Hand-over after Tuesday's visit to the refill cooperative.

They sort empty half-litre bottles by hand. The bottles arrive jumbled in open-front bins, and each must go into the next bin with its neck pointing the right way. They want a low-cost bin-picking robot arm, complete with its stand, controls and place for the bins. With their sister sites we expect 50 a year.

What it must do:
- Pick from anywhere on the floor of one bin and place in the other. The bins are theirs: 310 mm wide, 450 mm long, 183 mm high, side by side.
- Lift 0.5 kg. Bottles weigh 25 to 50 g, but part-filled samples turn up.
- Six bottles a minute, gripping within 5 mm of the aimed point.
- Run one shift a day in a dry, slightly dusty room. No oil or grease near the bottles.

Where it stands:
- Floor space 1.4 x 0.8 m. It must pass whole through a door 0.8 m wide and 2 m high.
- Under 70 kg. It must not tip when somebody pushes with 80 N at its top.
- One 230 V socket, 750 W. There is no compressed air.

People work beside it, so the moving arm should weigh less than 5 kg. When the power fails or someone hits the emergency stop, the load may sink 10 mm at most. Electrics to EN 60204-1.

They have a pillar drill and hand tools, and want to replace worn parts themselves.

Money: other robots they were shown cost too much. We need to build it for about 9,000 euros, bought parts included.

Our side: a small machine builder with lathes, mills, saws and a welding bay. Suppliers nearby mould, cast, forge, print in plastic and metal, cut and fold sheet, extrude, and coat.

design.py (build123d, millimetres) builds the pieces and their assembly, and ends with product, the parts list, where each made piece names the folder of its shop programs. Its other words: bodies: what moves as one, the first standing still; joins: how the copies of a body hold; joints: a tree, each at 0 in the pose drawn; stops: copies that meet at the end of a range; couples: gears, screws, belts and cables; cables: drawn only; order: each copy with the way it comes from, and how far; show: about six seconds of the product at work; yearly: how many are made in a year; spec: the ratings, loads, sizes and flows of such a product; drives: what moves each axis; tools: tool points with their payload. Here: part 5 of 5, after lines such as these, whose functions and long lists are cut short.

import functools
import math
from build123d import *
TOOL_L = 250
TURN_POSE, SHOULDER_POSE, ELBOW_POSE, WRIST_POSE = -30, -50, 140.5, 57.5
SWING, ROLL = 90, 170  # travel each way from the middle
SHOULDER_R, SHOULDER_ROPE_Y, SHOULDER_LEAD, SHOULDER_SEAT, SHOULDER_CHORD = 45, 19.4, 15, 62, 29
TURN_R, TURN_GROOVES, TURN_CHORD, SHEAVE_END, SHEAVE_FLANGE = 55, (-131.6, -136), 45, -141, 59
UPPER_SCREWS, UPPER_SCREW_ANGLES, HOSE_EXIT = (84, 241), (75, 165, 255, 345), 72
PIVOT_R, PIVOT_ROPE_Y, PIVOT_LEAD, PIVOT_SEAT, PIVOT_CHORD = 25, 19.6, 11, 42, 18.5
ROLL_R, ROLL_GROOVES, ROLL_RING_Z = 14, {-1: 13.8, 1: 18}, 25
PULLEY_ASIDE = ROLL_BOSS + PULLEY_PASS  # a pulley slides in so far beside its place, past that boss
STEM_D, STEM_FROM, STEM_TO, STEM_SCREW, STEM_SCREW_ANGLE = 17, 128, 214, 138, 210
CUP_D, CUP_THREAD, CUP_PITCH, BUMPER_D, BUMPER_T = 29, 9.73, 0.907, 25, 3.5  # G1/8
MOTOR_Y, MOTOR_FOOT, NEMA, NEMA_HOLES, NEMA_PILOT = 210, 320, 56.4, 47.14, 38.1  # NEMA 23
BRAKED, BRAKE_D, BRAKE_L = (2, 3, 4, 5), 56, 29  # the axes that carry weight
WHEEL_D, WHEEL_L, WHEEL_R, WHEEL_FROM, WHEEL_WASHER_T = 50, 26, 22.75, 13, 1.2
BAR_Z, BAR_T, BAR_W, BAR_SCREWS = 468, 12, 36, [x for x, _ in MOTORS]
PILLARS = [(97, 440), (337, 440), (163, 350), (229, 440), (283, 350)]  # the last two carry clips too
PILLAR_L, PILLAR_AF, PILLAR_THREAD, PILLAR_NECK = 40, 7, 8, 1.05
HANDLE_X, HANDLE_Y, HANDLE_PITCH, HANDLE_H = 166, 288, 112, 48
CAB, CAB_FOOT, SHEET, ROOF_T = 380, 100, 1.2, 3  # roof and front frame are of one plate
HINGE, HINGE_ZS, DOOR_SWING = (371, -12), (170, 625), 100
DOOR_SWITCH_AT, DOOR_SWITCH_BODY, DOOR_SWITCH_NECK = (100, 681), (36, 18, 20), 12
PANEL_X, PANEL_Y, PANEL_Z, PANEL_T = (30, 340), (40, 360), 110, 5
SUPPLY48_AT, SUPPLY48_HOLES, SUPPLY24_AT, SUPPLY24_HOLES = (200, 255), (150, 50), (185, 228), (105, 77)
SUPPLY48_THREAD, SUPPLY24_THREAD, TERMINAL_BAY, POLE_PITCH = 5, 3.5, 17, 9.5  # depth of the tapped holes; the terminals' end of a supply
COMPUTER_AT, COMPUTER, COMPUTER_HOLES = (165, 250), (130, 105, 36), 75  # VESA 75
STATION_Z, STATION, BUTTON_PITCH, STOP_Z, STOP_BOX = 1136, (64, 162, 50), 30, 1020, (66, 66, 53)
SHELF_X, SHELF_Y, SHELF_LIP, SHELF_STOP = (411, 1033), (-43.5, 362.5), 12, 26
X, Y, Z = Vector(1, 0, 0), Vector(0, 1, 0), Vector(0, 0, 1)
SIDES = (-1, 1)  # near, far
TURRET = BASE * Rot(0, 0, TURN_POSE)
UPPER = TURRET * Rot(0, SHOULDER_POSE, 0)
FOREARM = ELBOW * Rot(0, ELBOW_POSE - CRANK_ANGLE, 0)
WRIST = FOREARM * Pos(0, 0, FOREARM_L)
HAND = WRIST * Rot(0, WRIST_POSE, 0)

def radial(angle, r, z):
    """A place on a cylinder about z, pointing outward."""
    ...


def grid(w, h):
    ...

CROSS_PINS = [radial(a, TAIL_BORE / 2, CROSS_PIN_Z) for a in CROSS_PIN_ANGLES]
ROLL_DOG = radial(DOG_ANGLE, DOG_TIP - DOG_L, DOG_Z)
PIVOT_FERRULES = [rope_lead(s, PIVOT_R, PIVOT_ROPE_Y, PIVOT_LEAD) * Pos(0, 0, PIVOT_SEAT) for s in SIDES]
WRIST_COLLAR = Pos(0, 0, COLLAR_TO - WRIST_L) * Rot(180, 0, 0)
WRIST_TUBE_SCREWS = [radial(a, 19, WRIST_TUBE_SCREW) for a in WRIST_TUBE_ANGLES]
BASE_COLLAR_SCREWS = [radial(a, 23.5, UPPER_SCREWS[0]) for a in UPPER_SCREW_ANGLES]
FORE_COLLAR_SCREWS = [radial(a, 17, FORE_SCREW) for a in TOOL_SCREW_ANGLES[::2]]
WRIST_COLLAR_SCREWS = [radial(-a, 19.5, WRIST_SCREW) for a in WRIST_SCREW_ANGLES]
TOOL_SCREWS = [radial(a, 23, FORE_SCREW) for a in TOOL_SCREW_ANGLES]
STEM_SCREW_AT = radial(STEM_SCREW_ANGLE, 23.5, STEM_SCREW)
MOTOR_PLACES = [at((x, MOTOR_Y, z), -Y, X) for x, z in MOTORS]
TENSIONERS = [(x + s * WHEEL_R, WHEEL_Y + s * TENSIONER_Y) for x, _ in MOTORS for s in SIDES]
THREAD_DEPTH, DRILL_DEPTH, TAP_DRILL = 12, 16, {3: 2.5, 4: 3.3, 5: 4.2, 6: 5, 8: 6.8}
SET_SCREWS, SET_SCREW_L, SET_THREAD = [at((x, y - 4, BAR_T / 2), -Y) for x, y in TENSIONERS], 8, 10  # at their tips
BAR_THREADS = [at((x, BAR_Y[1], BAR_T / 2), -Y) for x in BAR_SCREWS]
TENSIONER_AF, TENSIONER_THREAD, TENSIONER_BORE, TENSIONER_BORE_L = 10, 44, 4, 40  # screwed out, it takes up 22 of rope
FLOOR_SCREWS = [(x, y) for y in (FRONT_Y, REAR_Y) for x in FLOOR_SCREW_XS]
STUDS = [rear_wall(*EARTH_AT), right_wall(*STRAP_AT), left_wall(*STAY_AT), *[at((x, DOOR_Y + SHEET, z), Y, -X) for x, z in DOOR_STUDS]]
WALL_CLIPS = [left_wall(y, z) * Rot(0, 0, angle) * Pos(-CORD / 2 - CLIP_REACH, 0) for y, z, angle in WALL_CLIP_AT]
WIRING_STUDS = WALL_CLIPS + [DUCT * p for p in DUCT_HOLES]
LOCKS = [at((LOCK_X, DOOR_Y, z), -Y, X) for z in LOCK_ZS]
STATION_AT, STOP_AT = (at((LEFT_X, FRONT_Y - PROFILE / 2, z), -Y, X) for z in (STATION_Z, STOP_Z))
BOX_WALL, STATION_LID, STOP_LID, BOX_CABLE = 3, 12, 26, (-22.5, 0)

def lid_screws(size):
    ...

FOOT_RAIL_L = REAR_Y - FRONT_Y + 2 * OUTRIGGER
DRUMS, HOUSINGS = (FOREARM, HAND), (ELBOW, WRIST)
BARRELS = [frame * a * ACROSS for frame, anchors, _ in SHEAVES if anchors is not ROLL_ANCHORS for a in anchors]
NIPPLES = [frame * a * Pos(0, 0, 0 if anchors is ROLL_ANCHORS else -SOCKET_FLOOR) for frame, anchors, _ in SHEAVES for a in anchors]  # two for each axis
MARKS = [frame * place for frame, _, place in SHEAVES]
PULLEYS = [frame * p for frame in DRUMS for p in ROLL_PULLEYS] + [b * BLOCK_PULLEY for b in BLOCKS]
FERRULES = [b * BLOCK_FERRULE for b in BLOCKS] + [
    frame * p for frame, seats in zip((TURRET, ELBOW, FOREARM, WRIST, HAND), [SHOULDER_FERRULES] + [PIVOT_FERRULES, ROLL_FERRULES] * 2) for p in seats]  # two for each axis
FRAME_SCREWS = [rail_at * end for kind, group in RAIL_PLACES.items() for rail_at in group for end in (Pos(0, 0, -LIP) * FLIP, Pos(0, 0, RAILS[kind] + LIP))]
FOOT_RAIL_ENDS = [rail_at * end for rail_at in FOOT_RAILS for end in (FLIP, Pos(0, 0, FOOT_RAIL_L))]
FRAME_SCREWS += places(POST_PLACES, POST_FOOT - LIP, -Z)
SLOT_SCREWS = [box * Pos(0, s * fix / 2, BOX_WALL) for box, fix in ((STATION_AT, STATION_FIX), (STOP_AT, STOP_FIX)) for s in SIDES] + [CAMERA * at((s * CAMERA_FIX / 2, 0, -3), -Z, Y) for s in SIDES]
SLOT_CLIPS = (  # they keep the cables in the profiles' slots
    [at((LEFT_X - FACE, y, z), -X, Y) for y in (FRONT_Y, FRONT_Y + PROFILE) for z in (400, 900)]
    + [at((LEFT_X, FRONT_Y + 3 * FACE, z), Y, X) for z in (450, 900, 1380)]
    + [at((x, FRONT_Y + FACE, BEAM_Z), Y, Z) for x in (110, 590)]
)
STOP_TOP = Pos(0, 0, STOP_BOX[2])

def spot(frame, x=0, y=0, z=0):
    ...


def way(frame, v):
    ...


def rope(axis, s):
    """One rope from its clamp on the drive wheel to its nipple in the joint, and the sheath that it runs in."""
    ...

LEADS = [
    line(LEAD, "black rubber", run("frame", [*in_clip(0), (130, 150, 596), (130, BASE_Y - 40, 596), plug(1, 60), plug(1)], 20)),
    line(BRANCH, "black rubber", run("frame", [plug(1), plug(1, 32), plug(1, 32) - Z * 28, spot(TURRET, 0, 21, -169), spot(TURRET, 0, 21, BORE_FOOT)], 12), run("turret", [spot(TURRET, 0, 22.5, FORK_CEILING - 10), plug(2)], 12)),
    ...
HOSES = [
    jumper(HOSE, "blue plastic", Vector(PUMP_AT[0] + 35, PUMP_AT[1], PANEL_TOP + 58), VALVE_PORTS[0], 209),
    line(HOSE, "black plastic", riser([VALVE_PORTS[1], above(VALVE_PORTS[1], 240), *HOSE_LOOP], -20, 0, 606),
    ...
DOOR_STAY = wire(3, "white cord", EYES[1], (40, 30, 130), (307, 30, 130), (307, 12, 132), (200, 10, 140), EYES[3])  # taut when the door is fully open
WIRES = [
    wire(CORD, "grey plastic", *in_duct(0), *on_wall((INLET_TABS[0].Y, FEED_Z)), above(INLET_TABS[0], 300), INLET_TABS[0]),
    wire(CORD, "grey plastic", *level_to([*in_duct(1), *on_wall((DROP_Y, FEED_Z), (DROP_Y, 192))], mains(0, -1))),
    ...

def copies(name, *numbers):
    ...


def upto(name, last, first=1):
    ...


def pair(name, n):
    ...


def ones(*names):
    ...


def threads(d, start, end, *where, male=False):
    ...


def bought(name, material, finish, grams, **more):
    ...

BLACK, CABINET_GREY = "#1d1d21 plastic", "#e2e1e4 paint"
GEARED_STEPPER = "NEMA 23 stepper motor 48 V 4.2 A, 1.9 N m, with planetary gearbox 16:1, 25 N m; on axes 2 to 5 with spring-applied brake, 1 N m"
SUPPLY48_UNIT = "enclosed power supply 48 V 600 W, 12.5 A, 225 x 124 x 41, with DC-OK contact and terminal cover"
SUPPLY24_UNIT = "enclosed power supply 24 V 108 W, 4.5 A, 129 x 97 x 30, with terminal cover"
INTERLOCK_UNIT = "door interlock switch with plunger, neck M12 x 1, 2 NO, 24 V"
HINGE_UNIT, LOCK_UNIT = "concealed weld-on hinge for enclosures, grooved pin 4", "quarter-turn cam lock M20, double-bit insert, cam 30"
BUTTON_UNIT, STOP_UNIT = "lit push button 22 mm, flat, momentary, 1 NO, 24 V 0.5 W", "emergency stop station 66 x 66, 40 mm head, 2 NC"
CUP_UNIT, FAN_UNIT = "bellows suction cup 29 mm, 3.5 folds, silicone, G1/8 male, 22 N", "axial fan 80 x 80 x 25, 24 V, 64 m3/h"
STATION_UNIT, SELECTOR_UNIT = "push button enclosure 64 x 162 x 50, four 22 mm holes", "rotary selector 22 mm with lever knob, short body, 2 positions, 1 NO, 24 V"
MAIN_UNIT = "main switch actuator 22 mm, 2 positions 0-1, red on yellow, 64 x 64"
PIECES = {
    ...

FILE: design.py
    "Rope nipple": bought("brass nipple 4 x 10, swaged on its 2 mm rope by the rope's maker, 1000 N", "brass", "brass", 0.8),
    "Turn magnet ring": bought("multipole magnet ring 106 x 100 x 2, 135 pole pairs on its face", "bonded ferrite", "brown plastic", 7),
    "Shoulder magnet ring": bought("multipole magnet ring 76 x 70 x 2, 96 pole pairs on its face", "bonded ferrite", "brown plastic", 5),
    "Pivot magnet ring": bought("multipole magnet ring 30 x 24 x 2, 35 pole pairs on its face", "bonded ferrite", "brown plastic", 1.8),
    "Roll magnet ring": bought("multipole magnet ring 30 x 24 x 2, 41 pole pairs on its rim", "bonded ferrite", "brown plastic", 1.8),
    "Upper cable tie": bought("cable tie 2.5 x 160, nylon, 80 N", "PA6", "black plastic", 0.4, flexible=True),
    "Forearm cable tie": bought("cable tie 2.5 x 100, nylon, 80 N", "PA6", "black plastic", 0.3, flexible=True),
    "Hose fitting": bought("push-in pneumatic fitting M5, 4 mm tube, straight, 10 bar", "brass", "nickel", 7.7, threads=threads(5, 0, -4, male=True)),
    "Cup fitting": bought(CUP_UNIT, "aluminium", "aluminium", 4.5, threads=threads(CUP_THREAD, 0, -7.5, male=True)),
    "Suction cup": bought(CUP_UNIT, "silicone", "white plastic", 5),
    "Handle": bought("bridge handle, polyamide, M6 inserts 112 apart", "PA6-GF30", "black plastic", 75, threads=threads(6, 0, 12, *[(0, s * HANDLE_PITCH / 2) for s in SIDES])),
    "Gearbox": bought(GEARED_STEPPER, "steel", "aluminium", 700, threads=threads(5, 0, -10, *grid(NEMA_HOLES, NEMA_HOLES))),
    "Gearbox shaft": bought(GEARED_STEPPER, "steel", "steel", 53, threads=threads(4, WHEEL_FROM + WHEEL_L - 0.5, WHEEL_FROM + WHEEL_L - 12.5)),
    "Stepper": bought(GEARED_STEPPER, "steel", "black paint", 1050),
    "Motor brake": bought(GEARED_STEPPER, "steel", "black paint", 350),
    "Wheel washer": bought("penny washer M4, 4.3 x 16 x 1.2", "steel", "zinc steel", 1.75),
    "Rope washer": bought("large washer DIN 9021 M4, 4.3 x 12 x 1", "steel", "zinc steel", 0.8),
    "Plug block": bought("feed-through terminal block with seven coded 4-pole plugs, pitch 5.08, 12 A", "PA6", "green plastic", 110),
    "Guard pillar": bought("male-female hexagon standoff M4 x 40 + 8, 7 across flats, brass", "brass", "brass", 14.43,
                           threads=threads(4, -PILLAR_NECK, -PILLAR_THREAD, male=True) + threads(4, PILLAR_L, PILLAR_L - PILLAR_THREAD)),
    "Cable clip": bought("nylon P-clip 6 mm, 10 wide, M4, black", "PA6", "black plastic", 0.65, flexible=True),
    "Lead clip": bought("nylon P-clip 10 mm, 10 wide, M4, black", "PA6", "black plastic", 0.85, flexible=True),
    "Mains duct": bought("cable trunking 40 x 25, PVC, closed walls, base 268 long", "PVC", "grey plastic", 48),
    "Duct lid": bought("snap-on lid for cable trunking 40 wide, PVC, 266 long", "PVC", "grey plastic", 24),
    "Inlet boot": bought("push-on insulating boot for an IEC inlet, soft PVC", "PVC", "black plastic", 12),
    "Boot tie": bought("cable tie 2.5 x 200, nylon, 80 N", "PA6", "black plastic", 0.55, flexible=True),
    "Door switch": bought(INTERLOCK_UNIT, "PA6", "black plastic", 22, threads=threads(DOOR_SWITCH_NECK, -ROOF_T, 11, male=True)),
    "Door plunger": bought(INTERLOCK_UNIT, "steel", "nickel", 5),
    "Door switch nut": bought("thin panel nut M12 x 1, 14 across flats", "brass", "nickel", 1.5, threads=threads(DOOR_SWITCH_NECK, 0, 3)),
    "Door strip": bought("self-adhesive foam strip, 8 wide and 5 thick", "foam", "light grey plastic", 3),  # drawn squeezed by 30%; it keeps the locks tight, and is no seal
    "Hinge pin": bought(HINGE_UNIT, "mild steel S235", CABINET_GREY, 28),
    "Hinge eye": bought(HINGE_UNIT, "mild steel S235", CABINET_GREY, 10),
    "Lock housing": bought(LOCK_UNIT, "PA6-GF30", "#e2e1e4 plastic", 10, threads=threads(20, 0, -18, male=True)),
    "Lock insert": bought(LOCK_UNIT, "zinc", "zinc steel", 22),
    "Lock nut": bought(LOCK_UNIT, "zinc", "zinc steel", 8, threads=threads(20, 0, 5)),
    "Lock cam": bought(LOCK_UNIT, "steel", "zinc steel", 16),
    **{name: bought(f"sliding block with sprung ball for profile 30, slot 8, M{size}, steel", "mild steel", "zinc steel", grams, threads=threads(size, 1.6, -6))
       for name, size, grams in (("Wall nut", 6, 13), ("Floor nut", 6, 13), ("Foot nut", 8, 12))},
    **{name: bought("hammer nut for profile 30, slot 8, M4, steel", "mild steel", "zinc steel", 3.9, threads=threads(4, 1.6, -4.2)) for name in ("Slot nut", "Shelf nut")},
    "Shim": bought("shim washer 6.4 x 18 x 1", "steel", "zinc steel", 1.7),
    "Standoff": bought("hexagon pillar M4 x 10, tapped through", "brass", "brass", 2.5, threads=threads(4, 0, PANEL_Z - CAB_FOOT)),
    "Stepper driver": bought("stepper driver 20 to 50 V, 5.6 A, step and direction, short-circuit proof", "aluminium", "black paint", 290),
    "Vacuum pump": bought("diaphragm vacuum pump 24 V 12 W, 12 l/min, 0.7 bar below ambient, push-in ports 4 mm", "aluminium", "grey plastic", 290),
    "Vacuum valve": bought("solenoid valve 3/2 for vacuum, 24 V 2 W, joins cup and pump without current and lets air in under current, with non-return valve toward the pump, filter and vacuum switch", "aluminium", "dark grey plastic", 85),
    "DIN rail": bought("top-hat rail EN 60715, 35 x 7.5 x 280", "steel", "zinc steel", 100),
    "Controller": bought("six-axis motion controller 24 V 15 W, with encoder inputs, brake output, 5 V output and USB", "PC", "#3b4a55 plastic", 380),
    "Safety relay": bought("two-channel safety relay 24 V 2 W, contacts delayed by 0.5 s, manual reset", "PC", "yellow plastic", 190),
    "Contactor": bought("mini contactor, 24 V coil with diode, 20 A at 48 V DC, auxiliary contacts 1 NO and 1 NC mirror", "PA6", "light grey plastic", 180),
    "Brake relay": bought("interface relay for top-hat rail, 6.2 wide, 24 V coil of 9 mA with diode, contact 6 A, 2 A at DC-13", "PA6", "green plastic", 33),
    "Mains terminals": bought("rail terminal block, 5 poles with earth foot, 2.5 mm2, 24 A", "PA6", "grey plastic", 50),
    "Motor supply": bought(SUPPLY48_UNIT, "aluminium", "aluminium", 980, threads=threads(4, 0, SUPPLY48_THREAD, *grid(*SUPPLY48_HOLES))),
    "Motor supply cover": bought(SUPPLY48_UNIT, "PC V0", "clear", 8),
    "Control supply": bought(SUPPLY24_UNIT, "aluminium", "aluminium", 340, threads=threads(3, 0, SUPPLY24_THREAD, *grid(*SUPPLY24_HOLES))),
    "Control supply cover": bought(SUPPLY24_UNIT, "PC V0", "clear", 5),
    "Fan frame": bought(FAN_UNIT, "PBT-GF30", "black plastic", 43.5),
    "Fan rotor": bought(FAN_UNIT, "PBT-GF30", "dark grey plastic", 30),
    "Mains inlet": bought("IEC appliance inlet with switch and fuse, C14, 10 A, snap-in, 1.2 mm", "PA6", "black plastic", 28),
    "Earth lug": bought("ring terminal M5, bare, 1.5 mm2", "copper", "tin", 0.5),
    "Stay eye": bought("swaged steel eye M5 for 3 mm cord", "steel", "zinc steel", 0.45),
    "Toothed washer": bought("toothed lock washer DIN 6798 A 5.3", "spring steel", "zinc steel", 0.25),
    "Gland nut": bought("lock nut M16 x 1.5 for a cable gland", "PA6", "grey plastic", 1, threads=threads(16, 0, 4)),
    "Main switch": bought("main switch body 230 V 16 A, 2-pole, with captive ring nut M22", "PA6", "dark grey plastic", 85, threads=threads(22, -SHEET, -16)),
    "Main switch plate": bought(MAIN_UNIT, "PA6", "#f2cf22 plastic", 30, threads=threads(22, -1, -14, male=True)),
    "Main switch knob": bought(MAIN_UNIT, "PA6", "#d9353f plastic", 22),
    "Camera socket": bought("panel feed-through socket USB 3 type A, M22", "PA6", "black plastic", 14, threads=threads(22, -1, -14, male=True)),
    "Network socket": bought("panel feed-through socket RJ45, M22", "PA6", "black plastic", 14, threads=threads(22, -1, -14, male=True)),
    "Vision computer": bought("fanless vision computer 24 V 25 W, USB 3, two network ports, VESA 75, 130 x 105 x 36", "aluminium", "black paint", 600, threads=threads(4, 0, 7, *grid(COMPUTER_HOLES, COMPUTER_HOLES))),
    "Camera": bought("stereo depth camera, USB 5 V 3.5 W, with mounting plate", "aluminium", "grey paint", 110),
    "Station box": bought(STATION_UNIT, "ABS", "#2b2d35 plastic", 85, threads=threads(3, STATION[2] - STATION_LID, STATION[2] - STATION_LID - 14, *lid_screws(STATION))),
    "Station lid": bought(STATION_UNIT, "ABS", "#2b2d35 plastic", 42),
    "Button bezel": bought(BUTTON_UNIT, "PA6", "dark grey plastic", 18, threads=threads(22, -1, -14, male=True)),
    "White button": bought(BUTTON_UNIT, "PC", "white plastic", 2.5),
    "Blue button": bought(BUTTON_UNIT, "PC", "#1470ff plastic", 2.5),
    "Green button": bought(BUTTON_UNIT, "PC", "#10d890 plastic", 2.5),
    "Selector switch": bought(SELECTOR_UNIT, "PA6", "black plastic", 18, threads=threads(22, -1, -14, male=True)),
    "Selector knob": bought(SELECTOR_UNIT, "PA6", "black plastic", 5),
    "Stop box": bought(STOP_UNIT, "ABS", "light grey plastic", 45, threads=threads(3, STOP_BOX[2] - STOP_LID, STOP_BOX[2] - STOP_LID - 14, *lid_screws(STOP_BOX))),
    "Stop lid": bought(STOP_UNIT, "ABS", "#f2cf22 plastic", 40),
    "Stop collar": bought(STOP_UNIT, "PA6", "#f2cf22 plastic", 35, threads=threads(22, -1, -14, male=True)),
    "Stop head": bought(STOP_UNIT, "PA6", "#d9353f plastic", 14),
    "Switch nut": bought("ring nut M22 x 1.5 for panel switches", "PA6", "grey plastic", 1.5, threads=threads(22, 0, -5)),
    "Cord grip": bought("snap-in strain relief bush, hole 10, panel 3, cord 5", "PA6", "black plastic", 1),
    "Slot clip": bought("snap-in slot cover for slot 8, 40 long", "PP", "grey plastic", 0.55),
    "End cap": bought("end cap for profile 30 x 30", "PA6", "black plastic", 4),
    "Long end cap": bought("end cap for profile 30 x 60", "PA6", "black plastic", 8),
    "Foot": bought("levelling foot with lock nut, M8 x 25, base 40, 120 kg", "steel", "black plastic", 20, threads=threads(8, 0, 25, male=True)),
    "Bin": bought("open-front storage bin 450 x 310 x 183, polypropylene", "PP", "#0a6fe0 plastic", 1000),
    "Lotion bottle": bought("empty flat bottle 500 ml", "HDPE", "white plastic", 40, prop=True),
    **{f"{name} bottle": bought("empty spray bottle 500 ml", "HDPE", f"{colour} plastic", 42, prop=True) for name, colour in (("Red", "#c22a48"), ("Orange", "#e07a35"), ("White", "white"))},
}
PIECES["Tensioner"]["threads"] = threads(8, 0, TENSIONER_THREAD, male=True)
PIECES["Tensioner bar"]["threads"] = threads(8, 0, BAR_T, *TENSIONERS) + threads(5, 0, THREAD_DEPTH, *BAR_THREADS) + threads(4, -1, SET_SCREW_L, *SET_SCREWS)

AXES = range(1, 7)


def drum_body(n):
    return [f"{name}-{n}" for name in ("Drum near half", "Drum far half", "Roll bush", "Tail bush", "Roll stop pin", "Pivot magnet ring")] + [
        f"Encoder board-{2 * n + 2}", f"Mark magnet-{2 * n + 1}", *pair("Rope nipple", 2 * n + 1), *pair("Nipple seat", n + 2), *pair("Ferrule", 2 * n + 2)] + [
        copy for name in ("Drum screw", "Pivot bush", "Pivot shim", "Pulley", "Pulley bush", "Pulley pin") for copy in pair(name, n)]


def spindle_body(n):
    return [f"Roll spindle-{n}", f"Roll sheave-{n}", f"Roll dog-{n}", f"Roll magnet ring-{n}", f"Mark magnet-{2 * n + 2}", *pair("Cross pin", n), *pair("Rope nipple", 2 * n + 2)]


def housing_body(n, name):
    return [*ones(f"{name} near shell", f"{name} far shell"), f"Encoder board-{2 * n + 1}", f"Board insert-{n + 1}", f"Board screw-{n + 1}", *pair("Ferrule", 2 * n + 1), *upto("Cap screw", 6 * n, 6 * n - 5)] + [
        copy for part in ("Shell screw", "Shell nut", "Journal", "Cap") for copy in pair(part, n)]


BODIES = {
    "frame": [],
    "turret": [*ones("Base fork", "Slewing hub", "Slewing retainer", "Turning sheave", "Turn magnet ring", "Shoulder stop pin"), *upto("Hub screw", 6), *upto("Fork insert", 6),
               *upto("Base journal", 2), *upto("Base cap", 2), *upto("Base cap screw", 6), *pair("Rope nipple", 1), *pair("Nipple seat", 1), *pair("Ferrule", 2), *upto("Hub sleeve", 6), "Mark magnet-1", "Encoder board-2"],
    "upper arm": [*ones("Shoulder drum", "Shoulder magnet ring", "Upper tube", "Base collar", "Upper cable tie"), *upto("Shoulder bush", 2), *upto("Upper guide", 2), *upto("Tie screw", 2), *upto("Tie insert", 2), *upto("Tie pin", 2),
                  *upto("Base collar screw", 4), *upto("Upper tube screw", 4), *pair("Rope nipple", 2), *pair("Nipple seat", 2), *upto("Shoulder shim", 2), "Mark magnet-2", *housing_body(1, "Elbow")],
    "elbow drum": [*drum_body(1), "Elbow guide-1"],
    "forearm": [*spindle_body(1), *ones("Forearm collar", "Forearm tube", "Wrist guide", "Wrist collar"), *upto("Forearm screw", 2), *upto("Forearm cable tie", 2), *upto("Wrist collar screw", 2),
                *upto("Wrist tube screw", 4), *housing_body(2, "Wrist")],
    "wrist drum": drum_body(2),
    "tool": [*spindle_body(2), *ones("Tool body", "Stem", "Stem screw", "Hose fitting", "Stem ring", "Cup fitting", "Suction cup"), *upto("Tool screw", 4)],
    **{f"wheel {n}": [f"{name}-{n}" for name in ("Drive wheel", "Gearbox shaft", "Wheel washer", "Wheel screw")] + pair("Rope washer", n) + pair("Rope screw", n) for n in AXES},
    "door": ["Door-1", *upto("Hinge eye", 2), *upto("Lock housing", 2), *upto("Lock nut", 2), "Earth lug-3", "Stay eye-2", *[copy for name in ("Stud", "Toothed washer", "Stud nut") for copy in copies(name, 4, 5)]],
    **{f"lock {n}": [f"Lock insert-{n}", f"Lock cam-{n}"] for n in (1, 2)},
    "stop button": ["Stop head-1"],
}


def joined(how, host, guests):
    return [[guest, host, how] for guest in guests]


FERRULE_HOSTS = upto("Pulley block", 2) + ones("Base fork") * 2 + [host.format(side) for host in ("Elbow {} shell-1", "Drum {} half-1", "Wrist {} shell-1", "Drum {} half-2") for side in ("near", "far")]
# Machine screws without a lock nut are set with medium threadlocker
JOINS = [
    *joined("press", "Slewing ring-1", upto("Slider", 2) + upto("Turn stop pin", 2)),
    *joined("press", "Base fork-1", upto("Fork insert", 6) + ones("Shoulder stop pin")),
    *joined("press", "Turning sheave-1", pair("Nipple seat", 1) + upto("Hub sleeve", 6)),
    *joined("press", "Shoulder drum-1", pair("Nipple seat", 2) + upto("Shoulder bush", 2)),
    ["Turn magnet ring-1", "Turning sheave-1", "glue"], ["Shoulder magnet ring-1", "Shoulder drum-1", "glue"], ["Encoder board-2", "Base fork-1", "glue"],
    *[join for n in (1, 2) for k, side in enumerate(("near", "far")) for join in joined("press", f"Drum {side} half-{n}", [pair("Pivot bush", n)[k], pair("Pulley pin", n)[k], pair("Nipple seat", n + 2)[k]])],
    *[join for n in (1, 2) for join in joined("press", f"Roll sheave-{n}", [f"Roll dog-{n}", *pair("Cross pin", n)]) + joined("press", f"Roll spindle-{n}", pair("Cross pin", n))],
    *[[f"{guest}-{n}", f"Drum far half-{n}", "press"] for n in (1, 2) for guest in ("Roll bush", "Tail bush", "Roll stop pin")],
    *joined("press", "Elbow near shell-1", upto("Tie insert", 2) + upto("Tie pin", 2)),
    *[[f"Pulley bush-{n}", f"Pulley-{n}", "press"] for n in range(1, 7)],
    *[[magnet, host, "glue"] for magnet, host in zip(upto("Mark magnet", 6), ones("Turning sheave", "Shoulder drum") + [f"{name}-{n}" for n in (1, 2) for name in ("Drum far half", "Roll sheave")])],  # south pole outward
    ["Upper tube-1", "Shoulder drum-1", "glue"], ["Forearm tube-1", "Roll spindle-1", "glue"],  # epoxy over the whole spigot; the screws set the angle
    *[[f"{guest}-{n}", f"{host}-{n}", "glue"] for n in (1, 2) for guest, host in (("Roll magnet ring", "Roll sheave"), ("Pivot magnet ring", "Drum far half"))],
    *[[insert, host, "press"] for insert, host in zip(upto("Board insert", 3), ones("Sensor bracket", "Elbow far shell", "Wrist far shell"))],  # all inserts are knurled, and go in hot
    ["Upper guide-1", "Shoulder drum-1", "glue"], ["Elbow guide-1", "Drum far half-1", "glue"],
    *[[ferrule, host, "glue"] for ferrule, host in zip(upto("Ferrule", 12), FERRULE_HOSTS)],
    ["Upper cable tie-1", "Upper tube-1", "tie"], *joined("tie", "Forearm tube-1", upto("Forearm cable tie", 2)),
    *[[f"Pulley pin-{n + 4}", f"Pulley block-{n}", "press"] for n in (1, 2)],
    *joined("weld", "Cabinet shell-1", ones("Cabinet side", "Cabinet front", "Cabinet floor", "Cabinet roof")),  # TIG, stitched
    *joined("weld", "Cabinet side-1", ones("Cabinet front", "Cabinet floor", "Cabinet roof")),
    *joined("weld", "Cabinet front-1", ones("Cabinet floor", "Cabinet roof") + upto("Hinge pin", 2)),
    *joined("weld", "Door-1", upto("Hinge eye", 2)),
    ["Door strip-1", "Cabinet front-1", "glue"], ["Mains inlet-1", "Cabinet shell-1", "snap"], *joined("glue", "Cabinet shell-1", upto("Shim", 2)),
    *[[stud, sheet, "press"] for stud, sheet in zip(upto("Stud", 5), ones("Cabinet shell", "Cabinet side", "Cabinet shell", "Door", "Door"))],
    *joined("press", "Cabinet shell-1", upto("Wiring stud", len(WIRING_STUDS))), ["Duct lid-1", "Mains duct-1", "snap"], ["Inlet boot-1", "Mains inlet-1", "press"], ["Boot tie-1", "Inlet boot-1", "tie"],
    ["Cord grip-1", "Station box-1", "snap"], ["Cord grip-2", "Stop box-1", "snap"], *joined("snap", "Left post-1", upto("Slot clip", 7)), *joined("snap", "Camera beam-1", upto("Slot clip", 9, 8)),
    *joined("snap", "DIN rail-1", ones("Controller", "Safety relay", "Brake relay", "Mains terminals") + upto("Contactor", 2)),
    *[[cap, post_name, "press"] for cap, post_name in zip(upto("End cap", 5) + ones("Long end cap"), upto("Short post", 3) + ones("Right post", "Rear post", "Left post"))],
    *[join for n in (1, 2, 3) for join in joined("press", f"Foot rail-{n}", copies("End cap", 2 * n + 4, 2 * n + 5))],
    *joined("rests", "Bin shelf-1", upto("Bin", 2)),
    *joined("rests", "Bin-1", ones("Lotion bottle", "Red bottle", "Orange bottle")), *joined("rests", "Bin-2", upto("Lotion bottle", 4, 3)),
    *joined("rests", "Orange bottle-1", ["Orange bottle-2", "Red bottle-2"]),
    *[[upper, f"Lotion bottle-{n}", "rests"] for upper, n in (("Lotion bottle-2", 1), ("Red bottle-2", 1), ("Orange bottle-2", 2), ("White bottle-1", 4))],
]


def hinge(name, on, moves, frame, axis, travel=None, **more):
    return {"name": name, "type": "hinge", "on": on, "moves": moves, "at": list(frame.position), "axis": way(frame, axis), **({"range": travel} if travel else {}), **more}

# Axes: name, frame, direction, range from the pose, sheave radius (its sign is the way the ropes are laid), torque in N m
# Pins and dogs stop all six. To home, an axis creeps one way at low current until it finds its mark, or meets the stop and turns back
ARM = [
    ("base turn", TURRET, Z, [-SWING - TURN_POSE, SWING - TURN_POSE], TURN_R, 10),
    ("shoulder", UPPER, Y, [-SWING - SHOULDER_POSE, SWING - SHOULDER_POSE], SHOULDER_R, 20),
    ("elbow", FOREARM, Y, [-ELBOW_POSE, 2 * SWING - ELBOW_POSE], PIVOT_R, 12),
    ("forearm roll", FOREARM, Z, [-ROLL, ROLL], -ROLL_R, 5),
    ("wrist", HAND, Y, [-SWING - WRIST_POSE, SWING - WRIST_POSE], PIVOT_R, 12),
    ("tool roll", HAND, Z, [-ROLL, ROLL], -ROLL_R, 5),
]
LINKS = list(BODIES)
WHEEL_SPEED = 120  # degrees a second


def put(what, frame=None, heading=Z, travel=40):
    step = {"put": [what] if isinstance(what, str) else what}
    return step if frame is None else {**step, "from": way(frame, heading), "travel": travel}


def led_in(name, frame, *moves):
    return {"put": [name], "path": [way(frame, move) for move in moves]}


def put_each(names, where, travel=25):
    return [put(name, place, Z, travel) for name, place in zip(names, where)]


def group(name, *steps):
    return {"group": name, "steps": list(steps)}


def anchor_steps(axis, n, side=1):
    """The barrels are pressed in; each rope is threaded tail first through its barrel, and its nipple drawn home."""
    return [step for k in (0, 1) for step in (put(pair("Nipple seat", n)[k], BARRELS[2 * n - 2 + k], Z * side, 16),
                                              led_in(pair("Rope nipple", axis)[k], NIPPLES[2 * axis - 2 + k], (0, 0, -2.8), (16 * side, 0, 0)))]


def mark_step(axis):
    return put(f"Mark magnet-{axis}", MARKS[axis - 1], -Z, 12)


def stud_steps(n, eye):
    return [put(f"Stud-{n}", STUDS[n - 1], -Z), *[led_in(part, STUDS[n - 1], (0, 0, 60), (0, 600, 0)) for part in (f"Toothed washer-{n}", eye, f"Stud nut-{n}")]]


def from_sides(names, frame, travel=25):
    count = len(names) // 2
    return [put(names[:count], frame, -Y, travel), put(names[count:], frame, Y, travel)]


def joint_steps(n, name, in_drum=(), in_shell=(), in_near_shell=(), ties=()):
    """An elbow or a wrist: sheave and spindle into the far half, the near half over them, shells round the drum."""
    frame = DRUMS[n - 1]
    halves = [group(f"{name} {side} half", put(f"Drum {side} half-{n}"), put(pair("Ferrule", 2 * n + 2)[s > 0], frame, -Z),
                    led_in(f"@pulley {2 * n - (s < 0)}", frame, (PULLEY_ASIDE, 0, 0), (0, 0, -60)), put(pair("Pulley pin", n)[s > 0], frame, Y * s))
              for s, side in zip(SIDES, ("near", "far"))]
    shells = [group(f"{name} {side} side", put(f"{name} {side} shell-1"), led_in(pair("Ferrule", 2 * n + 1)[s > 0], HOUSINGS[n - 1] * PIVOT_FERRULES[s > 0], (0, 0, 6), (-40, 0, 0)),
                    *[put(part, frame, Y) for part in in_near_shell if s < 0])
              for s, side in zip(SIDES, ("near", "far"))]
    return [
        group(f"{name} sheave", put(f"Roll sheave-{n}"), put(f"Roll magnet ring-{n}", frame), mark_step(2 * n + 2), put(f"Roll dog-{n}", frame * ROLL_DOG),
              *[put(nipple, place, -Z, 25) for nipple, place in zip(pair("Rope nipple", 2 * n + 2), NIPPLES[4 * n + 2:])]),
        *halves, *shells,
        group(f"{name} drum", put(f"@{name} far half"), put(f"Roll bush-{n}", frame), *[led_in(part, frame, (0, 0, -18), (0, -40, 0)) for part in (f"Tail bush-{n}", f"Roll stop pin-{n}", *in_drum)],
              put(f"Encoder board-{2 * n + 2}", frame, -Y), put(f"@{name} sheave", frame, -Y), put(f"Roll spindle-{n}", frame, Z, 55), *put_each(pair("Cross pin", n), [frame * p for p in CROSS_PINS]),
              put(f"@{name} near half", frame, -Y), put(pair("Drum screw", n), frame, -Y),
              *from_sides(pair("Pivot bush", n), frame), *from_sides(pair("Pivot shim", n), frame), put(f"Pivot magnet ring-{n}", frame, Y), mark_step(2 * n + 1), *anchor_steps(2 * n + 1, n + 2)),
        group(name, put(f"@{name} far side"), *[put(part, frame, -Y, 70) for part in (f"Board insert-{n + 1}", f"Encoder board-{2 * n + 1}", f"Board screw-{n + 1}", f"@{name} drum", *in_shell, f"@{name} near side")],
              put(pair("Shell nut", n), frame, Y), put(pair("Shell screw", n), frame, -Y), *[put(screw, frame, Y, 45) for screw in ties],
              *from_sides(pair("Journal", n), frame), *from_sides(pair("Cap", n), frame), *from_sides(upto("Cap screw", 6 * n, 6 * n - 5), frame)),
    ]


ROOM = Pos()
BRAKES = {axis: [f"Motor brake-{n}"] for n, axis in enumerate(BRAKED, 1)}
RAIL_NAMES = upto("Side rail", 2) + upto("Bin rail", 4) + upto("Cabinet rail", 2) + ones("Camera beam")
RAIL_NUTS = {"Camera beam-1": pair("Slot nut", 3), "Cabinet rail-1": pair("Floor nut", 1), "Cabinet rail-2": pair("Floor nut", 2), "Bin rail-2": upto("Shelf nut", 3), "Bin rail-4": upto("Shelf nut", 6, 4)}


def slide_in(*names, travel=720):
    """Screw heads slide down the posts' slots, and are tightened through the key holes."""
    return [put(f"@{name} with screws" if name in RAIL_NAMES else name, ROOM, Z, travel) for name in names]


ORDER = [
    # Cabinet and electrics
    group("panel", put("Mounting plate-1"), put(upto("Stepper driver", 6) + ones("Vacuum pump", "Vacuum valve", "DIN rail"), ROOM), put(upto("Panel screw", 18), ROOM, Z, 90),
          put(ones("Controller", "Safety relay", "Brake relay", "Mains terminals") + upto("Contactor", 2), ROOM)),
    group("cabinet", put("Cabinet shell-1"), put("Cabinet side-1", ROOM, X), put("Cabinet front-1", ROOM, -Y), put("Cabinet floor-1", ROOM, -Z), put("Cabinet roof-1", ROOM), put(upto("Hinge pin", 2), ROOM, -Y),
          put(upto("Wiring stud", len(WIRING_STUDS)), ROOM, -X), put("Door strip-1", ROOM, -Y), put("Mains inlet-1", ROOM, Y), put("Inlet boot-1", ROOM, -Y, 400),
          *stud_steps(1, "Earth lug-1"), *stud_steps(2, "Earth lug-2"), *stud_steps(3, "Stay eye-1"),
          put(upto("Gland", 2) + upto("Shim", 2) + ones("Camera socket", "Network socket"), ROOM, -X), put(ones("Main switch plate", "Main switch knob"), ROOM, -X),
          {"put": upto("Gland nut", 2) + upto("Switch nut", 7, 6), "path": [[60, 0, 0], [0, 0, 600]]},
          {"put": upto("Standoff", 6), "path": [[0, 0, 50], [0, -400, 0]]}, put(upto("Standoff screw", 6), ROOM, -Z),
          {"put": ["@panel"], "path": [[0, -20, 20], [0, -400, 0]]}, {"put": upto("Plate screw", 6), "path": [[0, 0, 600]]},
          {"put": ones("Motor supply", "Motor supply cover"), "path": [[25, 0, 60], [0, 0, 500]]}, put(upto("Motor supply screw", 4), ROOM, -X), {"put": ["Main switch-1"], "path": [[30, 0, 0], [0, 0, 100]]},
          {"put": ones("Control supply", "Control supply cover"), "path": [[0, 0, 170], [0, -400, 0]]}, put(upto("Control supply screw", 4), ROOM, Y),
          {"put": ones("Fan frame", "Fan rotor"), "path": [[0, 0, 170], [0, -400, 0]]}, put(upto("Fan screw", 4), ROOM, Y), put(upto("Fan nut", 4), ROOM, -Y, 400),
          *[{"put": parts, "path": [[90, 0, 0], [0, -400, 0]]} for parts in (["Mains duct-1", *upto("Cable clip", len(WALL_CLIPS))], upto("Wiring nut", len(WIRING_STUDS)))],
          {"put": ones("Door switch", "Door plunger"), "path": [[0, 50, 0], [0, 0, 60]]}, put("Door switch nut-1", ROOM, -Y)),
    group("door", put("Door-1"), put(upto("Hinge eye", 2), ROOM, Y), *[put([f"Lock housing-{n}", f"Lock insert-{n}"], ROOM, -Y) for n in (1, 2)], put(upto("Lock nut", 2), ROOM, Y),
          *stud_steps(4, "Earth lug-3"), *stud_steps(5, "Stay eye-2")),
    # Frame
    *[group(f"{name} with screws", put(name), *[put(nut, ROOM, X, 730) for nut in RAIL_NUTS.get(name, [])], *put_each(pair("Frame screw", k + 1), FRAME_SCREWS[2 * k:]))
      for k, name in enumerate(RAIL_NAMES)],
    put("Short post-1"),
    *slide_in("Side rail-1", "Short post-2", *upto("Bin rail", 4), "Short post-3", "Side rail-2", "Right post-1", *upto("Cabinet rail", 2), "Rear post-1", "Left post-1"),
    *slide_in(upto("Wall nut", 4), upto("Slot nut", 4), travel=1300), *slide_in("Camera beam-1", upto("End cap", 5) + ones("Long end cap"), travel=50),
    put(upto("Frame screw", len(FRAME_SCREWS), 2 * len(RAIL_NAMES) + 1), ROOM, -Z), put(upto("Foot rail", 3), ROOM, -Y, FOOT_RAIL_L),
    put(copies("Foot nut", 1, 3, 5), ROOM, -Y), put(copies("Foot nut", 2, 4, 6), ROOM, Y), put(upto("Foot", 6), ROOM, -Z), *put_each(upto("End cap", 11, 6), FOOT_RAIL_ENDS),
    put("Bin shelf-1", ROOM, Z, 250), put(upto("Shelf screw", 6), ROOM),
    {"put": ["@cabinet"], "path": [[0, 0, 520], [0, 450, 0]]}, *[led_in(name, ROOM, (0, 0, 40), (30 if x < CAB / 2 else -30, 0, 0), (0, -400, 0)) for name, (x, _) in zip(upto("Floor screw", 4), FLOOR_SCREWS)],
    {"put": upto("Wall screw", 2), "path": [[60, 0, 0], [0, -400, 0]]}, {"put": upto("Wall screw", 4, 3), "path": [[-50, 0, 0], [0, -400, 0]]},
    {"put": ["Vision computer-1"], "path": [[-40, 0, 60], [0, -300, 0]]}, put(upto("Computer screw", 4), ROOM, X),
    put("Duct lid-1", ROOM, X), {"put": ["Boot tie-1"], "in_place": "tied"},  # once the cabinet is wired
    {"put": ["@door"], "path": [[0, 0, 19], [0, -60, 0]]}, {"put": upto("Hinge clip", 2), "path": [[-30, 0, 0], [0, 45, 0], [0, 0, 550]]},
    {"put": upto("Lock cam", 2), "path": [[0, 25, 0], [20, 0, 0], [0, 0, 550]]},
    # Base and drive unit
    group("slewing ring", put("Slewing ring-1"), put(["Slider-1", *upto("Turn stop pin", 2)], ROOM), put("Slider-2", ROOM, -Z)),
    group("turning sheave", put("Turning sheave-1"), put("Turn magnet ring-1", ROOM, -Z), mark_step(1), put(upto("Hub sleeve", 6), ROOM), *anchor_steps(1, 1, -1)),
    group("base", put("Base fork-1"), led_in("Encoder board-2", TURRET, (0, -5, 0), (0, 0, 130)), *put_each(pair("Ferrule", 2), FERRULES[2:], 45),
          *[put(part, ROOM, -Z, 60) for part in (upto("Fork insert", 6), "Slewing hub-1", "@slewing ring", "Slewing retainer-1", "@turning sheave", upto("Hub screw", 6))]),
    *[group(f"pulley {n}", put(f"Pulley-{n}"), put(f"Pulley bush-{n}", place, Z, 12)) for n, place in enumerate(PULLEYS, 1)],
    *[group(f"block {n}", put(f"Pulley block-{n}"), put(f"Ferrule-{n}", ROOM, -Z), put(f"@pulley {n + 4}", ROOM, Y), put(f"Pulley pin-{n + 4}", ROOM, X)) for n in (1, 2)],
    group("turn sensor", put("Sensor bracket-1"), put("Board insert-1", ROOM), put("Encoder board-1", ROOM), put("Board screw-1", ROOM)),
    group("motors", put("Motor plate-1"), put("Tensioner bar-1", ROOM, -Y), put(upto("Bar screw", 6), ROOM, Y), put(upto("Tensioner", 12), ROOM), put(upto("Tensioner lock", 12), ROOM, -Y),
          *[put([f"Gearbox-{n}", f"Gearbox shaft-{n}", f"Stepper-{n}", *BRAKES.get(n, [])], ROOM, Y, 180) for n in AXES], put(upto("Gearbox screw", 24), ROOM, -Y),
          put(upto("Drive wheel", 6), ROOM, -Y), put(upto("Wheel washer", 6) + upto("Rope washer", 12), ROOM, -Y), put(upto("Wheel screw", 6) + upto("Rope screw", 12), ROOM, -Y),
          put("Plug block-1", ROOM, -Z), put(upto("Plug block screw", 2), ROOM, -Z)),
    group("top plate", put("Top plate-1"), put("Handle-1", ROOM), put(upto("Handle screw", 2), ROOM, -Z)),
    group("drive unit", put("Deck-1"), put(upto("Spacer", 5), ROOM), put(upto("Spacer screw", 5), ROOM, -Z), put("@base", ROOM, Z, 80), put(upto("Flange screw", 8), ROOM, Z, 20),
          *[put(part, ROOM, -Z) for part in ("@block 1", "@block 2", "@turn sensor")], put(upto("Deck screw", 6), ROOM), put("@motors", ROOM, -Z), put(upto("Motor plate screw", 5), ROOM),
          put("@top plate", ROOM, Z, 160), put(upto("Top screw", 4) + ones("Dark top screw"), ROOM)),
    # Arm. Each rope goes into its open joint with its nipple, and its bare tail is drawn down its own sheath by a draw wire. The elbow's four sheaths and the wrist's four,
    # still empty, are laid through the guides before the elbow is closed. Taped into one bundle with leads and hose, they are pulled down the upper tube by a cord,
    # which is laid in with the lower guide; forearm tube and wrist guide then slide over the wrist's four. Sheaths, ropes and leads have no steps here
    # A worn rope draws the wire in as it comes out; only its own joint is opened, and no glued tube is parted.
    group("shoulder drum", put("Shoulder drum-1"), *from_sides(upto("Shoulder bush", 2), UPPER), *from_sides(upto("Shoulder shim", 2), UPPER), put("Shoulder magnet ring-1", UPPER, Y), mark_step(2), *anchor_steps(2, 2),
          led_in("Upper guide-1", UPPER, (0, 0, -14), (24, 0, -6), (16, 0, -30), (30, 0, 0)),
          put("Base collar-1", UPPER, Z, 60), put("Upper tube-1", UPPER, Z, 60), *put_each(upto("Base collar screw", 4), [UPPER * p for p in BASE_COLLAR_SCREWS])),
    *joint_steps(1, "Elbow", ["Elbow guide-1"], ["Upper guide-2"], upto("Tie insert", 2) + upto("Tie pin", 2), upto("Tie screw", 2)),
    *joint_steps(2, "Wrist"),
    group("stem", put("Stem-1"), put("Hose fitting-1", HAND, -Z), put("Stem ring-1", HAND), put("Cup fitting-1", HAND), put("Suction cup-1", HAND)),
    # The arm is built on the drive unit on the bench, where the ropes' tails are wound on and clamped before the guard goes over the wheels
    group("arm", put("@drive unit"), put("@shoulder drum", UPPER, Z, 130), put("Shoulder stop pin-1", TURRET, -Y),
          *from_sides(upto("Base journal", 2), TURRET, 35), *from_sides(upto("Base cap", 2), TURRET), *from_sides(upto("Base cap screw", 6), TURRET),
          put("@Elbow", UPPER, Z, 50), *put_each(upto("Upper tube screw", 4), [UPPER * radial(a, 1, 0) for a in UPPER_SCREW_ANGLES]),
          put("Forearm collar-1", FOREARM, Z, 50), put("Forearm tube-1", FOREARM), *put_each(upto("Forearm screw", 2), [FOREARM * p for p in FORE_COLLAR_SCREWS]),
          put("Wrist collar-1", FOREARM, Z, 50), put("Wrist guide-1", FOREARM),
          put("@Wrist", FOREARM), *put_each(upto("Wrist collar screw", 2), [WRIST * WRIST_COLLAR * p for p in WRIST_COLLAR_SCREWS]),
          *put_each(upto("Wrist tube screw", 4), [WRIST * p for p in WRIST_TUBE_SCREWS]),
          put("Tool body-1", HAND, Z, 50), *put_each(upto("Tool screw", 4), [HAND * p for p in TOOL_SCREWS]), put("@stem", HAND, Z, 70), put("Stem screw-1", HAND * STEM_SCREW_AT),
          *[put(part, ROOM, -Y, 45) for part in (upto("Guard pillar", len(PILLARS)), "Winch guard-1", ["Lead clip-1", f"Cable clip-{len(WALL_CLIPS) + 1}"], upto("Guard screw", len(PILLARS)))]),
    {"put": ["@arm"], "path": [[0, 0, 305], [0, -34, 0], [0, 0, 110]]}, put(upto("Roof screw", 5), ROOM),  # the lower brakes pass under the roof's rear edge, the upper one through its notch
    {"put": ["Upper cable tie-1", *upto("Forearm cable tie", 2)], "in_place": "tied"},
    # Camera, buttons and bins
    put("Camera-1", ROOM, -Z), put(ones("Station box", "Stop box"), ROOM, -Y), *put_each(upto("Slot screw", 6), SLOT_SCREWS, 60),
    put(upto("Cord grip", 2), ROOM, Y), *put_each(upto("Slot clip", 9), SLOT_CLIPS),
    group("station lid", put("Station lid-1"), *[put([f"Button bezel-{n}", f"{colour} button-1"], ROOM, -Y) for n, colour in enumerate(("White", "Blue", "Green"), 1)], put(ones("Selector switch", "Selector knob"), ROOM, -Y), put(upto("Switch nut", 4), ROOM, Y)),
    group("stop lid", put("Stop lid-1"), put(ones("Stop collar", "Stop head"), ROOM, -Y), put("Switch nut-5", ROOM, Y)),
    put("@station lid", ROOM, -Y), put("@stop lid", ROOM, -Y), put(upto("Station screw", 4) + upto("Stop screw", 4), ROOM, -Y),
    {"put": upto("Bin", 2), "path": [[0, 0, SHELF_LIP], [0, -480, 0]]},
    *[{"put": [name], "path": [[0, 0, 130], [0, -500, 0]]} for name in ["Red bottle-1", *upto("Lotion bottle", 4), "Orange bottle-1", "Red bottle-2", "Orange bottle-2", "White bottle-1"]],
]

PICK = [
    ((-1, 14, 4, 9, 1, 0), 0.8),  # over the top bottle, square to its face
    ((1.5, 24.2, 7.8, 10, -12.4, 0), 0.6),  # the cup takes hold
    ((6, 21, -13, 0, 23, 0), 0.7),
    ((18, 66, -59, 0, 25, 170), 1.3),  # across to the other bin, turning the bottle round
    ((18, 76, -47, 0, 3, 170), 0.7),  # let go
    ((18, 66, -59, 0, 25, 170), 0.6),
    ((0, 0, 0, 0, 0, 0), 1.4),
]

# Rails: 230 V, 3.5 A from the fused inlet, by the main switch and the mains terminals to both supplies; earth to its stud, by the terminals to the rail, and by a strap to the door.
#   The mains cables lie in clips on the left wall and pass the winches in a closed duct; a boot covers the inlet's tabs and a hood each supply's screws.
#   48 V, 12.5 A from the motor supply through two contactors in series to six drivers of 5.6 A; a 4 x 0.75 mm2 cable takes 4.2 A from each, by the plug block, to its stepper.
#   24 V, 4.5 A from the control supply to the vision computer and to the controller, which feeds safety relay, four brakes of 0.38 A and their relay, pump, valve with vacuum switch, fan,
#   buttons and selector: 4.3 A in all.
#   5 V, 1 A from the controller by three twelve-core leads to the boards. Each lead forks into two six-core tails, for axes 1 and 2,
#   3 and 4, 5 and 6; the fork is drawn at the first board's plug
# The camera takes its 5 V by USB from the vision computer, which sends the grasp poses to the controller and is taught by the network socket.
# The stop's two NC contacts, each in series with a contact of the door switch, go to the safety relay. The controller halts the arm within 0.3 s and closes the brakes;
#   the drivers go on holding until both contactors drop at 0.5 s (stop category 1). Encoders, pump and valve stay powered; if the mains fails, the non-return valve keeps the cup's vacuum.
#   The relay resets only if the NC mirror contacts of both contactors have closed.
# The brakes' two-core feed runs through an NO contact of each contactor and of the brake relay, whose coil hangs on the same feed by the motor supply's DC-OK contact.
#   So they close, in 0.03 s, whenever the 48 V goes: at a stop, with the controller dead, or at a mains failure.
#   They hold 31 N m at the shoulder, 17 at elbow and wrist and 9.8 at the forearm roll, and are released only once the drivers hold again.
# The drivers' current is set for each joint's rating plus its sheaths' friction, exp(0.08 x bend) on the PTFE liner:
#   axis                        1     2     3     4     5     6
#   bend as posed, degrees     70   180   235   360   475   530
#   pull at the joint, N      180   445   480   355   480   355
#   pull at the wheel, N      200   575   665   585   930   745
#   The worst is the wrist's with shoulder and elbow at their ends, 940 N: 21 of its gearbox's 25 N m, 120 MPa of bending in the shaft, 180 MPa in the sheath's steel.
product = {
    "name": "Rope-driven six-axis bin-picking robot",
    "yearly": 50,
    "pieces": PIECES,
    "bodies": BODIES,
    "joins": JOINS,
    "joints": [
        *[hinge(name, LINKS[k], LINKS[k + 1], frame, axis, travel) for k, (name, frame, axis, travel, *_) in enumerate(ARM)],
        *[hinge(f"wheel {n}", "frame", f"wheel {n}", MOTOR_PLACES[n - 1], Z) for n in AXES],
        hinge("door", "frame", "door", Pos(*HINGE, HINGE_ZS[0]), Z, [0, DOOR_SWING], after={"lock 1": 90, "lock 2": 90}, holds_by="hand"),  # its stop is the stay cord among the cables
        *[hinge(f"lock {n}", "door", f"lock {n}", LOCKS[n - 1], Z, [0, 90]) for n in (1, 2)],
        {"name": "stop", "type": "slide", "on": "frame", "moves": "stop button", "at": list((STOP_AT * STOP_TOP).position), "axis": [0, 1, 0], "range": [0, 5]},
    ],
    "stops": [{"joint": name, "at": s * ROLL, "between": [f"Roll dog-{n}", f"Roll stop pin-{n}"]} for n, name in enumerate(("forearm roll", "tool roll"), 1) for s in SIDES],
    # Each wheel drives its joint, by two ropes; the little that one joint pulls on the ropes that cross it is left to the controller
    "couples": [{"follows": f"wheel {n}", "drive": name, "ratio": r / WHEEL_R, "cable": True} for n, (name, *_, r, _) in zip(AXES, ARM)],
    "drives": [{"joint": name, "by": [f"Gearbox-{n}", f"Gearbox shaft-{n}"], "rated": torque, "peak": torque, "speed": round(WHEEL_SPEED * WHEEL_R / abs(r)), "brake": n in BRAKED} for n, (name, *_, r, torque) in zip(AXES, ARM)],
    "tools": [{"on": "Suction cup-1", "at": list(spot(HAND, z=TOOL_L)), "payload_kg": 0.5}],
    "cables": [*(part for n in AXES for s in SIDES for part in rope(n, s)), *LEADS, *HOSES, *WIRES, DOOR_STAY],
    "order": ORDER,
    "show": [{"move": {axis[0]: angle for axis, angle in zip(ARM, angles)}, "seconds": seconds} for angles, seconds in PICK],
    "spec": {
        "grams": 54000,
        "volts": 230, "watts": 750,
        "flows": [{"of": "air", "bar": -0.7, "in": list(spot(HAND, z=TOOL_L - 2)), "out": list(spot(HAND, z=STEM_FROM - 15)), "bore": 2}],
    },
}
